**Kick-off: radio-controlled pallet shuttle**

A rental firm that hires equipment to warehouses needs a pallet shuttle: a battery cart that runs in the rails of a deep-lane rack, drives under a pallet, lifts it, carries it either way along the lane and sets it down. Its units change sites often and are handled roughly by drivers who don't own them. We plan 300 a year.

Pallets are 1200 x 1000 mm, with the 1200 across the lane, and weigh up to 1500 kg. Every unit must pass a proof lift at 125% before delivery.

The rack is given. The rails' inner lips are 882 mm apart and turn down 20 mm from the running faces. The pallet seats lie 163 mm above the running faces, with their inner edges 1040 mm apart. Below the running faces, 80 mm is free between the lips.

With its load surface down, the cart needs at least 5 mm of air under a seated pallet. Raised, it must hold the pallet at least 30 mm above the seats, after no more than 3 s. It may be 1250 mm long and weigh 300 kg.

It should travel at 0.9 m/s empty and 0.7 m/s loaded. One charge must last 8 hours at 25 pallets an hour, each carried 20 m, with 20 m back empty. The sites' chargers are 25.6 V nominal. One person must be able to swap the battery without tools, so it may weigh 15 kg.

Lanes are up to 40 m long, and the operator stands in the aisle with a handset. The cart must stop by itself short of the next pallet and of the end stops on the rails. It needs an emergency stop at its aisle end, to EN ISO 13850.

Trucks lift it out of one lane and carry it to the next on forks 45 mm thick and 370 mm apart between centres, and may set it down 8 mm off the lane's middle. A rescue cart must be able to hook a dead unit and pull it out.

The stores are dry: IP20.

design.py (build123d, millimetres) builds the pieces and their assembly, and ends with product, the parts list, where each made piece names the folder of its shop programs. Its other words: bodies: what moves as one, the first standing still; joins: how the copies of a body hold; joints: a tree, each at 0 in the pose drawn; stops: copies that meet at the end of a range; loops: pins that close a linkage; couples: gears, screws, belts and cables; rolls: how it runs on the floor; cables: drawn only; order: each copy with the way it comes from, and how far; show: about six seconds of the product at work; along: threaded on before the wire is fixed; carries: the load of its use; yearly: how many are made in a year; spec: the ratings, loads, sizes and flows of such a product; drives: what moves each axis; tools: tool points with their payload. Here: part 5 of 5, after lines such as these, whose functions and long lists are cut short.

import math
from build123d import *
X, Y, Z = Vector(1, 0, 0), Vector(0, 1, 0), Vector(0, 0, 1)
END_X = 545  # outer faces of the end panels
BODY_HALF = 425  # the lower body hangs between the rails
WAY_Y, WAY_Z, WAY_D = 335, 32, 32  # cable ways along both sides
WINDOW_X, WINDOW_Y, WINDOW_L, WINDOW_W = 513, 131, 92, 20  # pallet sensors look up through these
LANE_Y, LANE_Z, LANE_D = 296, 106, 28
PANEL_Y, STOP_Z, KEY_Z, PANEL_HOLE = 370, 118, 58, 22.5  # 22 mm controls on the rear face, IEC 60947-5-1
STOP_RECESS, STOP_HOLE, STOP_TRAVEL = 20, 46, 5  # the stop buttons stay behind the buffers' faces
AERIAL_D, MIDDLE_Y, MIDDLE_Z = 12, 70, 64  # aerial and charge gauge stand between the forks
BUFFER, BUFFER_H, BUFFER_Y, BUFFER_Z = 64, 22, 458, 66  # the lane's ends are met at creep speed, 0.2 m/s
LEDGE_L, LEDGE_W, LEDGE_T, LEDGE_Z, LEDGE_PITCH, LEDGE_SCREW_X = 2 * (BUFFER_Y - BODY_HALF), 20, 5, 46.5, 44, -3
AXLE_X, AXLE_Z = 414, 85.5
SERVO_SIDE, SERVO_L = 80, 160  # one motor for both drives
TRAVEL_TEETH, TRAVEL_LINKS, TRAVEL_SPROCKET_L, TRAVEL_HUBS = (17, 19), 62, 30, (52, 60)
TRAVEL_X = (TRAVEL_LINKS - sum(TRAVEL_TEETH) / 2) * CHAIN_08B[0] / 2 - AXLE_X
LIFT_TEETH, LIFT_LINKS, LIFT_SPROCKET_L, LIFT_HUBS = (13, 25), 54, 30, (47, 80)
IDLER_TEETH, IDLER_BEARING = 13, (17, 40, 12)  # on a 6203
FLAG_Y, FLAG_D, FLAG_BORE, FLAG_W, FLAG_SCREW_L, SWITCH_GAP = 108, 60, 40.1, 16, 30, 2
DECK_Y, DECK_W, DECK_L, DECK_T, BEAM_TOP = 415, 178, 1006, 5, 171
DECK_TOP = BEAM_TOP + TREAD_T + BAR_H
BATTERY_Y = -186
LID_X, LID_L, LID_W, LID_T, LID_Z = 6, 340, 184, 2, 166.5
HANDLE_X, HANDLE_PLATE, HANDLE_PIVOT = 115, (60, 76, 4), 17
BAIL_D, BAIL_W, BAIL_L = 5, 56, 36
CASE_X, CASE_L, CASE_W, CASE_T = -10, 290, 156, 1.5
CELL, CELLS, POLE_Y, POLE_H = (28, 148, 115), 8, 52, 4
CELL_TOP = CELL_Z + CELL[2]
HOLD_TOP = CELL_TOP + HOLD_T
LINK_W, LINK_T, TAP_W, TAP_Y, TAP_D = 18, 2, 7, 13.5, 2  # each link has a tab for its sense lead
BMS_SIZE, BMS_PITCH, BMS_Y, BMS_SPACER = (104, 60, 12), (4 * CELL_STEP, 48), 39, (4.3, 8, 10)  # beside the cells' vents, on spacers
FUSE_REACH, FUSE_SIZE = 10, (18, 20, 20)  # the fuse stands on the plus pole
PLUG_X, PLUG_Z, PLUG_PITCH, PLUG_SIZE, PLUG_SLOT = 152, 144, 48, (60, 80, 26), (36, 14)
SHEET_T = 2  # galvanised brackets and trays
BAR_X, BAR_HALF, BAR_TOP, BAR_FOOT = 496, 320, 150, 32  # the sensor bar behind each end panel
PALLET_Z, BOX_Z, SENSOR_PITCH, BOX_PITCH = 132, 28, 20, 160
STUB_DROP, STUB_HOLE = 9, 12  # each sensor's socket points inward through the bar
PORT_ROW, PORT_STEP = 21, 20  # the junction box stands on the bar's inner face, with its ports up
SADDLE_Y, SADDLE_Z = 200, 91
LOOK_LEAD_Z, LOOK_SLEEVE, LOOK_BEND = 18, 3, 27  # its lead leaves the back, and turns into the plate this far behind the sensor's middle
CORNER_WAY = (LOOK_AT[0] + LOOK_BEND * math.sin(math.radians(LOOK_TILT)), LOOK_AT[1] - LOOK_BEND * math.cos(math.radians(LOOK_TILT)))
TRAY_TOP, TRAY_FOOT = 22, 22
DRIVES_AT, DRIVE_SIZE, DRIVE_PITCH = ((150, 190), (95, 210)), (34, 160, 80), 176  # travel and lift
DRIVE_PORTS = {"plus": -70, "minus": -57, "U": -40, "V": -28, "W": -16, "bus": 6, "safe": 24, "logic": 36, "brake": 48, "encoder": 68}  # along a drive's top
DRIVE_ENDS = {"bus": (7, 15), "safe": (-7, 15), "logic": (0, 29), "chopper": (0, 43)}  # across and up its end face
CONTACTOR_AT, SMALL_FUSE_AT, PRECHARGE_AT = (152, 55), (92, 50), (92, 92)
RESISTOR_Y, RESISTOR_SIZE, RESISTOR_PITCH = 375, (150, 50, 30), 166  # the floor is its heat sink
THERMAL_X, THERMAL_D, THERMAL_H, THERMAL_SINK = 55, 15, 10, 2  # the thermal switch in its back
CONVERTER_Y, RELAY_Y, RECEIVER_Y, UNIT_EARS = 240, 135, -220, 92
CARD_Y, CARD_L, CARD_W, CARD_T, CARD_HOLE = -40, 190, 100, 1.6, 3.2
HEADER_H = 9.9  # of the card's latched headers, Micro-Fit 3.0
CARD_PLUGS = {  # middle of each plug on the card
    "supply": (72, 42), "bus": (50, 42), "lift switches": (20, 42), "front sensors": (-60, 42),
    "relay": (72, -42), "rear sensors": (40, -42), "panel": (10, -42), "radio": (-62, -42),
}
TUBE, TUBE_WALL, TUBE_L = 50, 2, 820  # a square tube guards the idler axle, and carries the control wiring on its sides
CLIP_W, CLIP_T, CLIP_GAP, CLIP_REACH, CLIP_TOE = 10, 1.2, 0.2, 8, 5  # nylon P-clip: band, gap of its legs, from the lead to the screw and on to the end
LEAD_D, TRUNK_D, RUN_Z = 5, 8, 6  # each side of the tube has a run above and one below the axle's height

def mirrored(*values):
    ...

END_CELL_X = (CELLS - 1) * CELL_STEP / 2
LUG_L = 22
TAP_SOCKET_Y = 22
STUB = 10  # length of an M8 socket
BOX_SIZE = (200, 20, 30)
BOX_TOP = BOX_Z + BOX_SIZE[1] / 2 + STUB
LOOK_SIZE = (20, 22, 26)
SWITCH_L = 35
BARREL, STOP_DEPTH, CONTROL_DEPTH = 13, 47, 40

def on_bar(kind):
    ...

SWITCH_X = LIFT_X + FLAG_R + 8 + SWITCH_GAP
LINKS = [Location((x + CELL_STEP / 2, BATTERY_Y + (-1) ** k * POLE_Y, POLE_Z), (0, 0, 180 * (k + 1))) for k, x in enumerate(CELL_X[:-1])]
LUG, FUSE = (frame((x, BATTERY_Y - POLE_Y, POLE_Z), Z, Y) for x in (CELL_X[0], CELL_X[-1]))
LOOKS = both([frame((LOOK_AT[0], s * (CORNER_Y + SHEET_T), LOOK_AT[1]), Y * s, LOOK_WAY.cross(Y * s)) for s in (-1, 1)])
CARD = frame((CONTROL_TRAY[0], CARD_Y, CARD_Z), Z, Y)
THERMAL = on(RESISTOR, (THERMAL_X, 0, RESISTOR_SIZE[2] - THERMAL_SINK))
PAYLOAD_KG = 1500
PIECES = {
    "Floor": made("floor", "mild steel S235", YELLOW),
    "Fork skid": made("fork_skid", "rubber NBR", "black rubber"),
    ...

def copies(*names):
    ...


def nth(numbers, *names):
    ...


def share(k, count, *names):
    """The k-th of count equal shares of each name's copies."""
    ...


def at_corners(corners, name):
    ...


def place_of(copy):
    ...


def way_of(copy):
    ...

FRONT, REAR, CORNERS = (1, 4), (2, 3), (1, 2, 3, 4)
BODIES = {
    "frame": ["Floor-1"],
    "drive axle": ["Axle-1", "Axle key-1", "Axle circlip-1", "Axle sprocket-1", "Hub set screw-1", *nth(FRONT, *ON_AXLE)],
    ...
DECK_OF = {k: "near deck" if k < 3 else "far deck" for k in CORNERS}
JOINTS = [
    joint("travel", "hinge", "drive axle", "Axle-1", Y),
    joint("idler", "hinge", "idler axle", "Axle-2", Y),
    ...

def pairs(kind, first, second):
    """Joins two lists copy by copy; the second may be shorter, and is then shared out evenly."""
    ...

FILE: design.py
# Screws and set screws of wheels, bearings, drives and decks go in with medium threadlocker; the wheel caps' screws are drawn to 6 N m.
# The guide pins' screws are 12.9, drawn to 35 N m: 96 kN keep each flange shut up to 750 N m, and a pallet on the deck's very edge asks 524.
# The tensioners' bolts are 10.9, drawn to 110 N m: friction holds each post against 7.5 kN, and a loaded overrun asks 3 at the most.
# The pole screws are drawn to 5 N m on their spring washers, with contact paste under the links.
JOINS = [
    # MIG fillet welds, stitched on the floor and the deck guards; a jig with mandrels keeps the housing seats in line
    *pairs("weld", copies("Cross member", "Side wall", "Motor plate", "Outrigger", "Front panel", "Rear panel", "Battery well"), ["Floor-1"]),
    *([a, b, "weld"] for a in copies("Cross member", "Front panel", "Rear panel") for b in copies("Side wall")),
    *([f"Bearing plate-{k}", b, "weld"] for k in CORNERS for b in nth((1, 2) if k in FRONT else (3, 4), "Cross member")),
    *([a, b, "weld"] for a in (*nth((2, 3), "Cross member"), "Conduit-1") for b in copies("Motor plate", "Outrigger")),
    *pairs("weld", copies("Sensor ledge", "Stop bracket"), ["Rear panel-1"]),
    *pairs("weld", copies("Ear gusset"), ["Front panel-1"]),
    *(join for name in ("Sensor ledge", "Ear gusset", "Roller lug") for join in pairs("weld", copies(name), copies("Side wall"))),
    *(join for name in ("Deck stiffener", "Deck guard") for join in pairs("weld", copies(name), copies("Deck beam"))),
    *pairs("weld", copies("Lid angle"), ["Battery lid-1"]),  # spot welds
    *pairs("overmould", copies("Buffer"), copies("Buffer plate")),
    *([f"Wheel bearing inner ring-{k}", f"Axle-{1 if k in FRONT else 2}", "press"] for k in CORNERS),
    *pairs("press", copies("Guide bearing outer ring", "Guide bearing inner ring"), copies("Guide roller", "Roller post")),
    *(join for name in ("Guide bush", "Block dowel") for join in pairs("press", copies(name), copies("Guide block"))),
    *pairs("press", copies("Track dowel"), copies("Lift head")),
    *pairs("press", copies("Pinion bearing inner ring"), copies("Lift pinion")),
    *pairs("press", copies("Nest pin"), copies("Bearing plate")),
    *pairs("press", copies("Power grommet"), ["Conduit-1"]),
    *pairs("press", copies("Standoff", "Control tray nut"), ["Control tray-1"]),
    *pairs("press", copies("Power tray nut"), ["Power tray-1"]),
    *pairs("press", copies("Lid nut"), copies("Lid angle")),
    *pairs("press", copies("End plate nut"), copies("End plate")),
    *pairs("glue", copies("Fork skid"), ["Floor-1"]),  # contact adhesive, after the coating
    *pairs("glue", copies("Cell pad"), ["End plate-1", *copies("Cell")]),  # self-adhesive on one face
]


def put(names, way=Z, travel=200):
    return {"put": names, "from": list(way), "travel": travel}


def moved(names, *path):
    return {"put": names, "path": [list(leg) for leg in path]}


def axial(names, travel, sign=1):
    """Each copy comes along its own z; those that come the same way share a step."""
    ways = dict.fromkeys(tuple(way_of(n)) for n in names)
    return [put([n for n in names if tuple(way_of(n)) == way], Vector(way) * sign, travel) for way in ways]


def group(name, first, *steps):
    return {"group": name, "steps": [{"put": first}, *steps]}


def wall_steps(n):
    yield group(f"wall {n}", [f"Side wall-{n}"], put(share(n, 2, "Roller lug"), -Vector(way_of(f"Side wall-{n}")), 20))
    yield put([f"@wall {n}"], way_of(f"Side wall-{n}"), 50)


def guide_roller_steps(k):
    rings = nth([k], "Guide bearing outer ring", "Guide bearing inner ring")
    yield group(f"guide roller {k}", [f"Guide roller-{k}"], put(rings, Z, 25), put([f"Roller circlip-{k}"], Z, 15), put([f"Roller post-{k}"], -Z, 40), put([f"Post ring-{k}"], Z, 20))
    yield from (put([f"@guide roller {k}"], -Z, 50), put([f"Post washer-{k}"], Z, 10), put([f"Post screw-{k}"], Z, 20))


def pinion_steps():
    """Bearing and housing are pressed on by the inner ring, on the bench. The housing is screwed tight where the reducer's shaft has put it."""
    yield group("pinion housing", ["Pinion housing-1"], put(copies("Pinion bearing inner ring", "Pinion bearing outer ring"), -Y, 30), put(["Pinion circlip-1"], -Y, 15))
    yield group("pinion", ["Lift pinion-1"], put(["@pinion housing"], -Y, 25))
    yield from (put(["@pinion"], -Y, 80), put(["Pinion set screw-2"], Z, 80))
    yield from (put(copies("Pinion housing washer"), -Y, 10), put(copies("Pinion housing screw"), -Y, 25))


def tensioner_steps(k):
    out = Vector(way_of(f"Tensioner post-{k}"))
    yield group(f"tensioner {k}", [f"Tensioner post-{k}"], put(nth([k], "Idler sprocket", "Idler inner ring"), out, 20), put([f"Idler circlip-{k}"], out, 10))
    yield from (put([f"@tensioner {k}"]), put([f"Tensioner washer-{k}"], -out, 10), put([f"Tensioner screw-{k}"], -out, 35))


def lift_shaft_steps(n, corners, side):
    """side: the end of the shaft from which its collar comes."""
    flags = [put(["Flag collar-1"], -Y, 260), put(["Flag collar-2"], Y, 260), *axial(copies("Flag screw"), 30)] if n == 2 else []
    yield group(
        f"lift shaft {n}", [f"Lift shaft-{n}"], put([f"Shaft key-{n}"], Z, 20), put([f"Shaft collar-{n}"], side, 400), *axial([f"Collar set screw-{n}"], 20),
        put([f"Lift sprocket-{n}"], -side, 450), *axial([f"Hub set screw-{n + 1}"], 30), *flags,
        *axial(nth(corners, "Lift bearing housing", "Lift bearing outer ring", "Lift bearing inner ring"), 100, -1), *axial(at_corners(corners, "Bearing set screw"), 60),
        put(nth(corners, "Crank key"), Z, 20), *axial(nth(corners, "Crank"), 40), *axial(nth(corners, "Crank set screw"), 30),
        *axial(nth(corners, "Roller race", "Track roller"), 30), *axial(nth(corners, "Pin circlip"), 10),
    )
    yield put([f"@lift shaft {n}"])


def block_screw_steps(k):
    return axial(share(k, 4, "Block washer"), 10) + axial(share(k, 4, "Block screw"), 40)


def guide_steps(k):
    yield moved([f"Track-{k}"], Y * (-28 if k < 3 else 28), Z * 200)
    yield group(f"guide block {k}", [f"Guide block-{k}"], put([f"Guide bush-{2 * k}"], Z, 95), put([f"Guide bush-{2 * k - 1}"], Z, 30), *axial(share(k, 4, "Block dowel"), 20))
    yield put([f"@guide block {k}"])
    yield from block_screw_steps(k) if k % 2 else []
    yield group(f"lift head {k}", [f"Lift head-{k}"], put(share(k, 4, "Track dowel"), -Z, 20), put([f"Guide pin-{k}"], -Z, 30), put(share(k, 4, "Guide pin screw"), Z, 30))
    yield from (put([f"@lift head {k}"]), put(share(k, 4, "Track screw"), Z, 45))


def sensor_bar_steps(n, inward):
    grommets = axial(copies("Bar grommet"), 10) if n == 2 else []
    yield group(
        f"sensor bar {n}", [f"Sensor bar-{n}"], *(put(nth([k], "Pallet sensor", "Pallet sensor lens"), -inward, 20) for k in (2 * n - 1, 2 * n)),
        *axial(share(n, 2, "Range finder", "Lane sensor", "Junction box", "Wire saddle"), 20), *axial(share(n, 2, "Sensor screw"), 12), *axial([f"Cable gland-{n}"], 15), *grommets,
    )
    yield moved([f"@sensor bar {n}"], inward * 60, Z * 200)


def housing(k):
    inward, rings = Y * (1 if k < 3 else -1), nth([k], "Wheel bearing outer ring", "Wheel bearing inner ring")
    stack = ([f"Bearing shim-{2 * k - 1}"], rings, [f"Bearing shim-{2 * k}"]) if k < 3 else [rings]
    return group(f"housing {k}", [f"Bearing housing-{k}"], *(put(names, inward, 50) for names in stack), put([f"Bore circlip-{k}"], inward, 35))


def axle_steps(n, near, far):
    """Each axle is built aside with its near housing, whose pilot then places it in the wall."""
    drive = [put(["Axle circlip-1"], -Y, 520), put(["Axle key-1"], Z, 20), put(["Axle sprocket-1"], -Y, 520), *axial(["Hub set screw-1"], 20)] if n == 1 else []
    yield from (housing(near), housing(far))
    yield group(f"axle {n}", [f"Axle-{n}"], *drive, put([f"Abutment ring-{near}"], -Y, 70), put([f"@housing {near}"], -Y, 90))
    yield from (put([f"@axle {n}"], -Y, 950), put(share(near, 4, "Housing screw"), -Y, 25))
    yield from (put([f"Abutment ring-{far}"], Y, 70), put([f"@housing {far}"], Y, 90), put(share(far, 4, "Housing screw"), Y, 25))


def wheel_steps(k):
    out = Y * (-1 if k < 3 else 1)
    yield from (put([f"Wheel spacer-{k}"], out, 45), put([f"Wheel key-{k}"], Z, 20), put(nth([k], "Wheel", "Tyre"), out, 55))
    yield from (put([f"Wheel cap-{k}"], out, 10), put([f"Cap screw-{k}"], out, 25))


def corner_steps(k):
    sensor = copies("Look sensor", "Rear look sensor")[k - 1]
    out = Vector(way_of(sensor))
    yield group(f"corner {k}", [f"Corner plate-{k}"], put([f"Plate grommet-{k}"], out, 10), put([sensor], out, 20), put(share(k, 4, "Look sensor screw"), -out, 10))
    yield from (put(share(k, 4, "Corner spacer"), out, 80), put([f"@corner {k}"], out, 60), put(share(k, 4, "Corner screw"), out, 50))


def buffer_steps(k):
    out = Vector(way_of(f"Buffer-{k}"))
    yield group(f"buffer {k}", [f"Buffer plate-{k}"], put([f"Buffer-{k}"], out, 25))  # cured onto its plate in the mould
    yield from (put([f"@buffer {k}"], out, 30), put(share(k, 4, "Buffer screw"), out, 35))


def deck_steps(n):
    yield group(f"deck {n}", [f"Deck beam-{n}"], put(nth([n], "Deck stiffener", "Deck guard"), -Z, 60))
    yield from (put([f"@deck {n}"], Z, 100), put(share(n, 2, "Deck screw"), Z, 25), *block_screw_steps(2 * n))
    yield from (put([f"Tread plate-{n}"], Z, 20), put(share(n, 2, "Tread screw"), Z, 12))


def opened(*chains):
    return [{"put": [chain], "in_place": "opened"} for chain in copies(*chains)]


STACK = [name for k in range(1, CELLS + 2) for name in nth([k], "Cell pad", "Cell")][:-1]

ORDER = [
    # the frame
    {"put": ["Floor-1"]}, put(copies("Cross member")), put(["Motor plate-1"]), put(["Outrigger-1"]), put(["Battery well-1"]), put(["Conduit-1"], -Y, 90), put(copies("Bearing plate")),
    *wall_steps(1), *wall_steps(2), put(["Front panel-1"], -X, 80), put(["Rear panel-1"], X, 80), put(copies("Sensor ledge", "Ear gusset"), -Z, 70),
    put(copies("Stop bracket"), -X, 40), put(copies("Fork skid"), -Z, 20),
    *axial(copies("Nest pin"), 20, -1), *axial(copies("Way grommet", "Power grommet", "Corner grommet"), 20),
    *(step for k in CORNERS for step in guide_roller_steps(k)),
    # the lift
    moved(copies("Lift reducer", "Lift servo", "Lift output shaft"), Y * 80, Z * 200), *axial(copies("Lift motor screw"), 100), *pinion_steps(),
    *lift_shaft_steps(1, FRONT, -Y), *lift_shaft_steps(2, REAR, Y),
    *(moved([screw], Vector(way_of(screw)) * 50, Z * 200) for screw in copies("Lift bearing screw")[::-1]),
    *(step for k in CORNERS for step in guide_steps(k)),
    *tensioner_steps(1), *tensioner_steps(2), *opened("Lift chain", "Rear lift chain"),
    # electrics
    *(put(nth([k], "Stop button body", "Stop button head"), X, 40) for k in (1, 2)), put(copies("Key switch", "Signal lamp", "Charge gauge", "Aerial"), X, 50),
    put(copies("Panel nut", "Aerial nut"), -X, 80), put(copies("Stop button contacts"), -X, 60),
    *sensor_bar_steps(1, X), *sensor_bar_steps(2, -X),
    group(
        "power tray", ["Power tray-1"], put(copies("Power tray nut"), -Z, 15), put(copies("Servo drive", "Contactor", "Control fuse", "Precharge unit"), Z, 20),
        put(copies("Power tray screw"), Z, 12),
    ),
    moved(["@power tray"], Y * 5, Z * 200),
    group(
        "control tray", ["Control tray-1"], put(copies("Standoff", "Control tray nut"), -Z, 15), put(copies("Converter", "Safety relay", "Radio receiver", "Control card"), Z, 20),
        put(copies("Control tray screw", "Card screw"), Z, 12),
    ),
    put(["@control tray"]), put(copies("Foot screw"), Z, 12), put(["Battery socket-1"]), put(copies("Brake resistor", "Thermal switch")), put(copies("Holder screw"), Z, 12),
    put(nth((1, 2), "Switch nut")), put(copies("Lift switch"), X, 60), put(nth((3, 4), "Switch nut"), X, 40),
    *(moved([f"Ear plate-{k}"], X * -10, Y * 80 * s) for k, s in ((1, -1), (2, 1))), put(copies("Ear plate screw"), -X, 12), put(copies("End sensor"), -Z, 30), put(copies("End sensor screw"), -Z, 20),
    *axial(copies("Rail sensor", "Rail sensor hood"), 80), *axial(copies("Rail sensor screw"), 75), *(step for k in CORNERS for step in corner_steps(k)),
    group("guard", ["Axle guard-1"], put(copies("Guard bracket"), X, 10), *axial(copies("Lead clip", "Trunk clip"), 10), *axial(copies("Guard screw"), 15)),
    put(["@guard"]), put(copies("Bracket screw"), Z, 12),
    # axles, wheels and the travel drive, which is clamped with its chain on
    *axle_steps(1, *FRONT), *axle_steps(2, *REAR), *(step for k in CORNERS for step in wheel_steps(k)),
    group(
        "travel drive", copies("Travel reducer", "Travel servo", "Travel output shaft"), put(["Swing plate-1"], -Y, 50), put(copies("Travel motor screw"), -Y, 25),
        put(["Travel pinion-1"], -Y, 40), put(["Pinion set screw-1"], Z, 30),
    ),
    moved(["@travel drive"], Y * 45, Z * 200), moved(["Pivot screw-1"], Y * 30, X * 60, Z * 200),
    *opened("Travel chain"), put(copies("Clamp washer"), Y, 10), put(copies("Clamp screw"), Y, 25),
    # the outside
    *(step for k in CORNERS for step in buffer_steps(k)), *deck_steps(1), *deck_steps(2), put(["Top cover-1"], Z, 30), put(copies("Cover screw"), Z, 15),
    # the battery; its stack is squeezed between the end plates as it goes into the case
    group(
        "lid", ["Battery lid-1"], put(copies("Lid angle"), -Z, 20), *axial(copies("Lid nut"), 10),
        *(put(nth([k], "Handle plate", "Handle bail"), Z, 20) for k in (1, 2)), put(copies("Handle screw"), -Z, 10),
    ),
    *(group(f"end plate {n}", [f"End plate-{n}"], put(share(n, 2, "End plate nut"), -Z, 10)) for n in (1, 2)),
    group("stack", ["@end plate 1"], *(put([name], X, 10) for name in STACK), put(["@end plate 2"], X, 10)),
    group(
        "battery", ["Battery case-1"], put(["Case liner-1"]), put(["@stack"]), put(["Battery plug-1"], X, 20), *axial(copies("Case screw"), 12),
        put(["Hold-down-1"], Z, 50), put(copies("Hold-down screw"), Z, 50), put(copies("Cell link", "Cell lug", "Main fuse"), Z, 50),
        *(put(copies(name), Z, 50) for name in ("Pole washer", "Pole screw", "Board spacer", "Management board", "Board screw")),
        put(["@lid"], Z, 40), *axial(copies("Lid screw", "Lid peg screw"), 10),
    ),
    put(["@battery"]),
]


def lead(d, colour, *corners, body="frame"):
    """A cable along straight runs, with each corner bent at a little over three diameters."""
    points = [Vector(p) for p in corners]
    ways = [(b - a).normalized() for a, b in zip(points, points[1:])]
    through = [(points[0], ways[0])]
    for corner, a, b in zip(points[1:], ways, ways[1:]):
        reach = 3.2 * d * math.tan(math.radians(a.get_angle(b)) / 2)
        through += [(corner - a * reach, a), (corner + b * reach, b)]
    through.append((points[-1], ways[-1]))
    return {"d": d, "finish": f"{colour} rubber", "through": [[body, [round(v, 2) for v in p], [round(v, 3) for v in w]] for p, w in through]}


def arch(d, colour, start, level, *rest, **more):
    """Up or down from start to a level, along it over the (x, y) points, and then straight to the last point."""
    return lead(d, colour, start, (*start[:2], level), *((*p[:2], level) for p in rest), rest[-1], **more)


def port(drive, name, across=0):
    x, y = DRIVES_AT[drive]
    return (x + across, y + DRIVE_PORTS[name], TRAY_TOP + DRIVE_SIZE[2] - 1)


def drive_end(name, across=0):
    (x, y), (aside, up) = DRIVES_AT[0], DRIVE_ENDS[name]
    return (x + aside + across, y + DRIVE_SIZE[1] / 2 - 1, TRAY_TOP + up)


def plug(name, along=0):
    return tuple((CARD * Pos(*CARD_PLUGS[name], CARD_T + HEADER_H) * Pos(along, 0)).position)


def spot(place, *at):
    return tuple((place * Pos(*at)).position)


def in_pack(x, y, z=PLUG_Z):
    return (CASE_X + x, BATTERY_Y + y, z)


def pack_leads():
    half, wall, top = BMS_SIZE[0] / 2, CASE_L / 2, HOLD_TOP + BMS_SPACER[2] + BMS_SIZE[2]
    barrel, high, level = spot(LUG, LUG_L, 0, 4.5), top - 4, top + 4
    yield lead(6.5, "black", barrel, in_pack(-END_CELL_X, -26, barrel[2]), in_pack(-END_CELL_X - 2, 26, high + 2), in_pack(-half, 26, high), body="battery")
    yield lead(6.5, "black", in_pack(half, 24, high), in_pack(85, 24, high), in_pack(128, 6), in_pack(wall, 6), body="battery")
    yield lead(6.5, "red", in_pack(END_CELL_X, FUSE_REACH + FUSE_SIZE[0] - POLE_Y), in_pack(END_CELL_X, -3), in_pack(wall, -3), body="battery")
    yield lead(4, "violet", in_pack(half, 31, high), in_pack(85, 31, high), in_pack(130, 13), in_pack(wall, 13), body="battery")
    senses = [spot(LUG, 16, 0, 8.7), *(spot(link, 0, TAP_Y, LINK_T) for link in LINKS), spot(FUSE, FUSE_REACH + FUSE_SIZE[0] / 2, 0, FUSE_SIZE[2])]
    thermistor = in_pack(12, TAP_Y - POLE_Y, CELL_TOP)
    for x, y, z in [*senses, thermistor]:
        side = math.copysign(1, x - CASE_X)
        covered = y > BATTERY_Y and abs(x - CASE_X) < half  # such a lead runs out under the board's end
        out = in_pack(side * (half + 18), POLE_Y + 3, PLUG_Z - 2)
        start = [(x, y, z), (x, y, out[2]), out] if covered else [(x, y, z)]
        end = in_pack(side * 22 if covered else (x - CASE_X) / 6, BMS_Y + math.copysign(TAP_SOCKET_Y, y - BATTERY_Y), top - 1)
        yield lead(1.5, "white", *start, (*start[-1][:2], level), (*end[:2], level), end, body="battery")


MOTOR_LEADS = {"U": (6.5, "orange"), "V": (6.5, "orange"), "W": (6.5, "orange"), "brake": (5, "black"), "encoder": (6, "green")}


def motor_leads(drive, x, level):
    for name, (d, colour) in MOTOR_LEADS.items():
        end, z = port(drive, name), AXLE_Z + SERVO_SIDE / 2 + 7
        yield lead(d, colour, (x + 12, end[1], z), (x + 24, end[1], z), (x + 55, end[1], level), (*end[:2], level), end)


def sensor_leads(s):
    """From the sensors of one end (s = -1: the front) to its junction box, one above the other through the saddles."""
    row, way, high, low = s * (BAR_X - SHEET_T - PORT_ROW), -s * CORNER_WAY[0], CORNER_WAY[1], CORNER_WAY[1] - 5
    finder = on_bar("range")[s > 0]
    start, out = (spot(finder, 0, -STUB_DROP, -reach) for reach in (STUB, STUB + 18))
    yield lead(4, "black", start, out, (out[0], 0, 145), (s * 438, 0, 145), (s * 438, 0, 118), (row, 0, 82), (row, 0, BOX_TOP))
    for t in (-1, 1):
        def down(level, port):
            return (row, t * port * PORT_STEP, level), (row, t * port * PORT_STEP, BOX_TOP)

        for y, z, port in ((WINDOW_Y, PALLET_Z - STUB_DROP, 1), (LANE_Y, LANE_Z - STUB_DROP, 2)):
            yield lead(4, "black", (s * (BAR_X - STUB), t * y, z), (row, t * y, z), *down(z, port))
        look = LOOKS[(s > 0) * 2 + (s * t < 0)]
        sleeve, turn = (spot(look, 0, -back, LOOK_LEAD_Z) for back in (LOOK_SIZE[1] / 2 + LOOK_SLEEVE, LOOK_BEND))
        yield lead(4, "black", sleeve, turn, (way, t * 400, high), (row, t * 400, SADDLE_Z), *down(SADDLE_Z, 3))
        outside = (way, t * (BODY_HALF + 16))
        yield lead(4, "black", (*outside, 57 if s < 0 else LEDGE_Z), (*outside, low), (way, t * 365, low), (row, t * 335, SADDLE_Z - 6), *down(SADDLE_Z - 6, 4))


def clipped(side, run, *ys, d=LEAD_D):
    """Points along one run of clips on the axle's guard."""
    return [(AXLE_X + side * (TUBE / 2 + CLIP_T + d / 2), y, AXLE_Z + run * RUN_Z) for y in ys]


def into(name, run):
    """From the height of a run down into a plug of the card."""
    return (*plug(name)[:2], AXLE_Z + run * RUN_Z), plug(name)


def into_relay(side):
    """From the lower run down between converter and relay, and into the relay's side."""
    (x, y, z), low = clipped(side, -1, RELAY_Y + 52)[0], RELAY_TOP - 10
    return (x, y, z), (x, y, low), (x, RELAY_Y + 30, low)


def stop_link(s):
    """Half of the lead between the two stop buttons, which lies on the floor behind the rear panel."""
    y = s * (PANEL_Y + 6)
    return [(STOP_BACK, y, STOP_Z + 8), (461, y, STOP_Z + 8), (461, s * 345, 40), (502, s * 345, 11)]


PANEL_BACK, STOP_BACK = END_X - CONTROL_DEPTH, END_X - STOP_RECESS - STOP_DEPTH
TRUNK_X, TRUNK_Y = BAR_X - SHEET_T - BOX_SIZE[2] / 2, BOX_SIZE[0] / 2
SOCKET_Y, RELAY_TOP = BATTERY_Y + PLUG_SIZE[0] / 2, TRAY_TOP + 25
INNER, OUTER = WAY_Y - 5, WAY_Y + 5
# Supply rails:
#   25.6 V battery, 52 Ah, 100 A: cells - 50 A fuse on the plus pole, slow enough for 100 A peaks; management board in the minus lead - plug and socket - contactor - both drives, in 10 mm2, looped on in 6 mm2
#   24 V control, 2.5 A: 5 A fuse ahead of the contactor - converter, which the key switch turns on - control card and sensors 18 W, both drives' logic 10 W, one brake 11 W, contactor coil, relays, lamp and gauge 9 W
#   5 V, 0.5 A: the card's own converter - microcontroller, RS-485 line, radio receiver
# Travel servo (35 A, 100 A peak) and lift servo (35 A, held to 46 A for its reducer): each has three phase leads of 10 mm2, a brake and an encoder cable to its drive. The two never run together.
# Stop buttons: two closed channels, through both buttons in series, into the safety relay; the key switch resets it, and only if the contactor's mirror contact shows it open.
#   Contacts 1 and 2 are the two torque-off channels of both drives, and in series the only supply of the brake outputs: a stop drops both brakes, whatever the DC link holds.
#   Contact 3 feeds the precharge unit, through the brake resistor's thermal switch. The unit fills the drives through 10 ohm, 2.6 A, before it closes the contactor;
#   their logic, bus and encoders run from the 24 V rail, so only the capacitors draw on the DC link, which passes 90 % in a quarter of a second.
# Braking and lowering: what the battery won't take goes through the travel drive's chopper, on the common DC link, into the brake resistor: 1800 W at 30 V, for 1030 J at the most.
#   If the chopper sticks on, the thermal switch drops the contactor; the card sees the mirror contact close, and takes the relay's enable away until the key resets it.
# Battery: nine sense leads and a thermistor go to the management board, which sends charge, temperature and warnings over RS-485 to card and gauge.
#   At 20 % the card takes no new pallet; at 10 % it sets the load down and drives to the lane's head.
# The range finders measure the way to the next pallet at both ends, and the card slows to 0.2 m/s before each pallet and each end of the lane; the look sensors then set the gap.
# The travel encoder's count also slows every run to the aisle, from 3 m before the lane's end; until the card has found that end, the cart creeps.
# Inward the cart runs fast only to 3 m short of the deepest point it has reached in that lane, and creeps beyond.
# The card takes no command unless both rail sensors see a rail: the gaps under the raised decks can pinch.
# Card inputs: 9 sensors at each end through its junction box (the range finders analogue), 2 lift switches, the relay's monitor contact, the contactor's mirror contact.
# Card outputs: relay enable, lamp, buzzer.
# Card plugs: all are latched, and no two have the same number of pins. The long leads of the control bay are clipped to the axle's guard.
CABLES = [
    *pack_leads(),
    lead(6.5, "red", (156.5, SOCKET_Y, 63.5), (156.5, CONTACTOR_AT[1] - 20, 63.5)),
    lead(6.5, "black", (154, SOCKET_Y, 71.5), (154, 14, 71.5), (154, 14, 152), (*port(0, "minus", 8)[:2], 152), port(0, "minus", 8)),
    lead(4, "violet", (148, SOCKET_Y, 65), (148, 20, 65), (115, 20, 65), (115, 80, 65), (100, 115, 65), (100, DRIVES_AT[1][1] - DRIVE_SIZE[1] / 2, 65)),
    arch(6.5, "red", (158, 60, TRAY_TOP + 65), 138, port(0, "plus", 8)),
    *(arch(d, colour, port(0, name, -8), 122, port(1, name, 8)) for name, d, colour in (("plus", 5.5, "red"), ("minus", 5.5, "black"), ("bus", 5, "violet"), ("safe", 5, "yellow"), ("logic", 4, "blue"))),
    *motor_leads(0, TRAVEL_X, 153),
    *motor_leads(1, 0, 140),
    *(lead(5.5, "brown", end, (end[0], y, end[2]), (98, y, 28), (RESISTOR_SIZE[0] / 2, y, 28)) for s in (-1, 1) for end, y in [(drive_end("chopper", 6 * s), RESISTOR_Y + 9 * s)]),
    lead(3, "red", (127, 45, 47), (104, 45, 47)),
    arch(3, "black", port(1, "minus", -8), 122, (87, 50, TRAY_TOP + 30)),
    lead(3, "red", (127, 62, 47), (114, 62, 47), (114, 84, 47), (104, 84, 47)),  # the precharge unit lies across the contactor's studs
    lead(4, "grey", (135, 75, 47), (135, 98, 47), (104, 98, 47)),  # coil and mirror contact
    lead(4, "grey", spot(THERMAL[0], 0, -THERMAL_D / 2, 6), (THERMAL_X, 345, 42), (66, 315, 24), (66, 150, 24), (66, 101, 40), (80, 101, 40)),  # thermal switch
    lead(4, "blue", (395, CONVERTER_Y + 30, 42), (395, WAY_Y, 42), (176, WAY_Y, 42), (150, WAY_Y, 51), drive_end("logic")),
    lead(LEAD_D, "violet", drive_end("bus"), (157, INNER, 37), (369, INNER, 37), (369, INNER, AXLE_Z + RUN_Z), *clipped(-1, 1, 290, 45), *into("bus", 1)),
    lead(LEAD_D, "yellow", drive_end("safe"), (143, OUTER, 37), (376, OUTER, 37), (376, OUTER, AXLE_Z - RUN_Z), *clipped(-1, -1, 310), *into_relay(-1)),
    lead(5, "grey", (104, 60, 36), (120, 60, 36), (120, 85, 36), (127, 115, 36), (127, 160, 28), (127, INNER, 28), (385, INNER, 28), (385, CONVERTER_Y + 30, 28)),
    lead(4, "grey", (104, 103, 28), (119, 103, 28), (119, OUTER, 28), (383, OUTER, 28), (383, OUTER, 60), (378, 300, 60), (378, 150, 60), (378, 150, RELAY_TOP)),
    lead(LEAD_D, "grey", (371, 225, TRAY_TOP + 28), (371, 225, 68), (371, 180, 68), *clipped(-1, -1, 150, 62), *into("supply", -1)),
    arch(4, "grey", (444, 112, RELAY_TOP), 60, plug("relay")),
    arch(4, "grey", (444, -200, TRAY_TOP + 22), 57, plug("radio")),
    *(lead(4, "black", (SWITCH_X + SWITCH_L, s * FLAG_Y, AXLE_Z), (375, s * FLAG_Y, AXLE_Z), (375, end[1] + s * 25, AXLE_Z), (*end[:2], AXLE_Z), end)
      for s in (-1, 1) for end in [plug("lift switches", 3 * s)]),
    lead(5, "yellow", *stop_link(-1), *stop_link(1)[::-1]),
    lead(LEAD_D, "yellow", (STOP_BACK, PANEL_Y - 6, STOP_Z - 8), (452, PANEL_Y - 6, STOP_Z - 8), (452, 320, AXLE_Z - RUN_Z), *clipped(1, -1, 300), *into_relay(1)),
    lead(3, "yellow", (PANEL_BACK, PANEL_Y + 6, KEY_Z + 4), (490, PANEL_Y + 6, KEY_Z + 4), (490, PANEL_Y + 6, STOP_Z - 19)),  # reset

    lead(4, "grey", (PANEL_BACK, PANEL_Y, KEY_Z), (450, PANEL_Y, KEY_Z), (450, 310, 40), (440, 285, 40), (440, CONVERTER_Y + 30, 40)),
    lead(LEAD_D, "grey", (PANEL_BACK, -PANEL_Y, KEY_Z), (452, -PANEL_Y, KEY_Z), (452, -320, AXLE_Z - RUN_Z), *clipped(1, -1, -300, -60), *into("panel", -1)),
    lead(4, "violet", (PANEL_BACK, MIDDLE_Y, MIDDLE_Z), (459, MIDDLE_Y, MIDDLE_Z), (459, -4, MIDDLE_Z), (*plug("panel", 6)[:2], MIDDLE_Z), plug("panel", 6)),
    lead(3, "black", (END_X - BARREL, -MIDDLE_Y, MIDDLE_Z), (460, -MIDDLE_Y, MIDDLE_Z), (460, -235, MIDDLE_Z), (460, -235, 36), (447, -235, 36)),
    *sensor_leads(-1),
    *sensor_leads(1),
    lead(
        TRUNK_D, "grey", (-TRUNK_X, -TRUNK_Y, BOX_Z), (-TRUNK_X, -160, BOX_Z), (-TRUNK_X, -WAY_Y, WAY_Z), (383, -WAY_Y, WAY_Z),
        *clipped(-1, -1, -275, -145, d=TRUNK_D), *into("front sensors", -1),
    ),
    lead(TRUNK_D, "grey", (TRUNK_X, TRUNK_Y, BOX_Z), (TRUNK_X, 170, BOX_Z), *clipped(1, 1, 170, 35, d=TRUNK_D), *into("rear sensors", 1)),
]

product = {
    "name": "Radio pallet shuttle",
    "yearly": 300,
    "pieces": PIECES,
    "bodies": BODIES,
    "joins": JOINS,
    "joints": JOINTS,
    "stops": [{"joint": f"handle {k}", "at": at, "between": nth([k], "Handle bail", "Handle plate")} for k in (1, 2) for at in (0, 90)],
    "loops": [{"between": [DECK_OF[k], f"track roller {k}"], "type": "slot", "at": list(place_of(f"Track roller-{k}").position), "axis": list(Y), "along": list(X)} for k in CORNERS],
    "couples": [
        {"follows": "travel motor", "drive": "travel", "ratio": TRAVEL_TEETH[1] / TRAVEL_TEETH[0], "between": ["Travel pinion-1", "Axle sprocket-1"], "belt": "Travel chain-1"},
        {"follows": "lift motor", "drive": "lift", "ratio": LIFT_TEETH[1] / LIFT_TEETH[0], "between": ["Lift pinion-1", "Lift sprocket-2"], "belt": "Rear lift chain-1"},
        {"follows": "front cranks", "drive": "lift motor", "ratio": LIFT_TEETH[0] / LIFT_TEETH[1], "between": ["Lift sprocket-1", "Lift pinion-1"], "belt": "Lift chain-1"},
        *(  # the idlers run on the outside of their chains
            {"follows": f"tensioner {k}", "drive": "lift motor", "ratio": -LIFT_TEETH[0] / IDLER_TEETH, "between": [f"Idler sprocket-{k}", "Lift pinion-1"], "belt": chain, "crossed": True}
            for k, chain in enumerate(copies("Lift chain", "Rear lift chain"), 1)
        ),
    ],
    "drives": [
        # 2.23 N m x 17.9 x 0.91; 3000 rpm / 17.9 is 1.1 m/s. Loaded it asks 21 to roll, and 54 for three seconds to speed up
        {"joint": "travel", "by": ["Travel reducer-1", "Travel output shaft-1"], "rated": 36, "peak": 100, "speed": 1000, "brake": True},
        # for both shafts: the motor gives 2.23 N m x 269 x 0.82 = 492, the reducer bears 260 x 1.92 x 0.96; at mid-stroke load and guides ask 390, or 450 with the pallet on the decks' outer edges
        {"joint": "lift", "by": ["Lift reducer-1", "Lift output shaft-1"], "rated": 480, "peak": 640, "speed": 67, "brake": True},
    ],
    "tools": [{"on": f"Tread plate-{n}", "at": [0, y, DECK_TOP], "payload_kg": PAYLOAD_KG / 2} for n, y in enumerate(mirrored(DECK_Y), 1)],
    # the wheels roll on the rack's rails, not on the floor, and the body hangs between the rails
    "rolls": {"along": list(X), "wheels": [["travel", "Tyre-1"], ["idler", "Tyre-2"]], "driven_by": "travel"},
    # the tread plates lie flat on the deck beams, which carry the pallet
    "carries": [{"on": copies("Tread plate"), "newtons": round(9.81 * PAYLOAD_KG)}],
    "cables": CABLES,
    "order": ORDER,
    "show": [
        {"move": {"travel": -540}, "seconds": 1.2},
        {"move": {"lift": 180}, "seconds": 2.7},
        {"move": {"travel": 0}, "seconds": 1.6},
        {"move": {"lift": 0}, "seconds": 2.7},
    ],
    "spec": {
        "grams": 240000,
        "size": [2 * (END_X + BUFFER_H), 2 * DECK_Y + DECK_W, LID_Z + LID_T + HANDLE_PLATE[2] + BAIL_D + 1.2],
        "volts": 25.6, "watts": 700, "ip": 20, "run_hours": 8,
    },
}
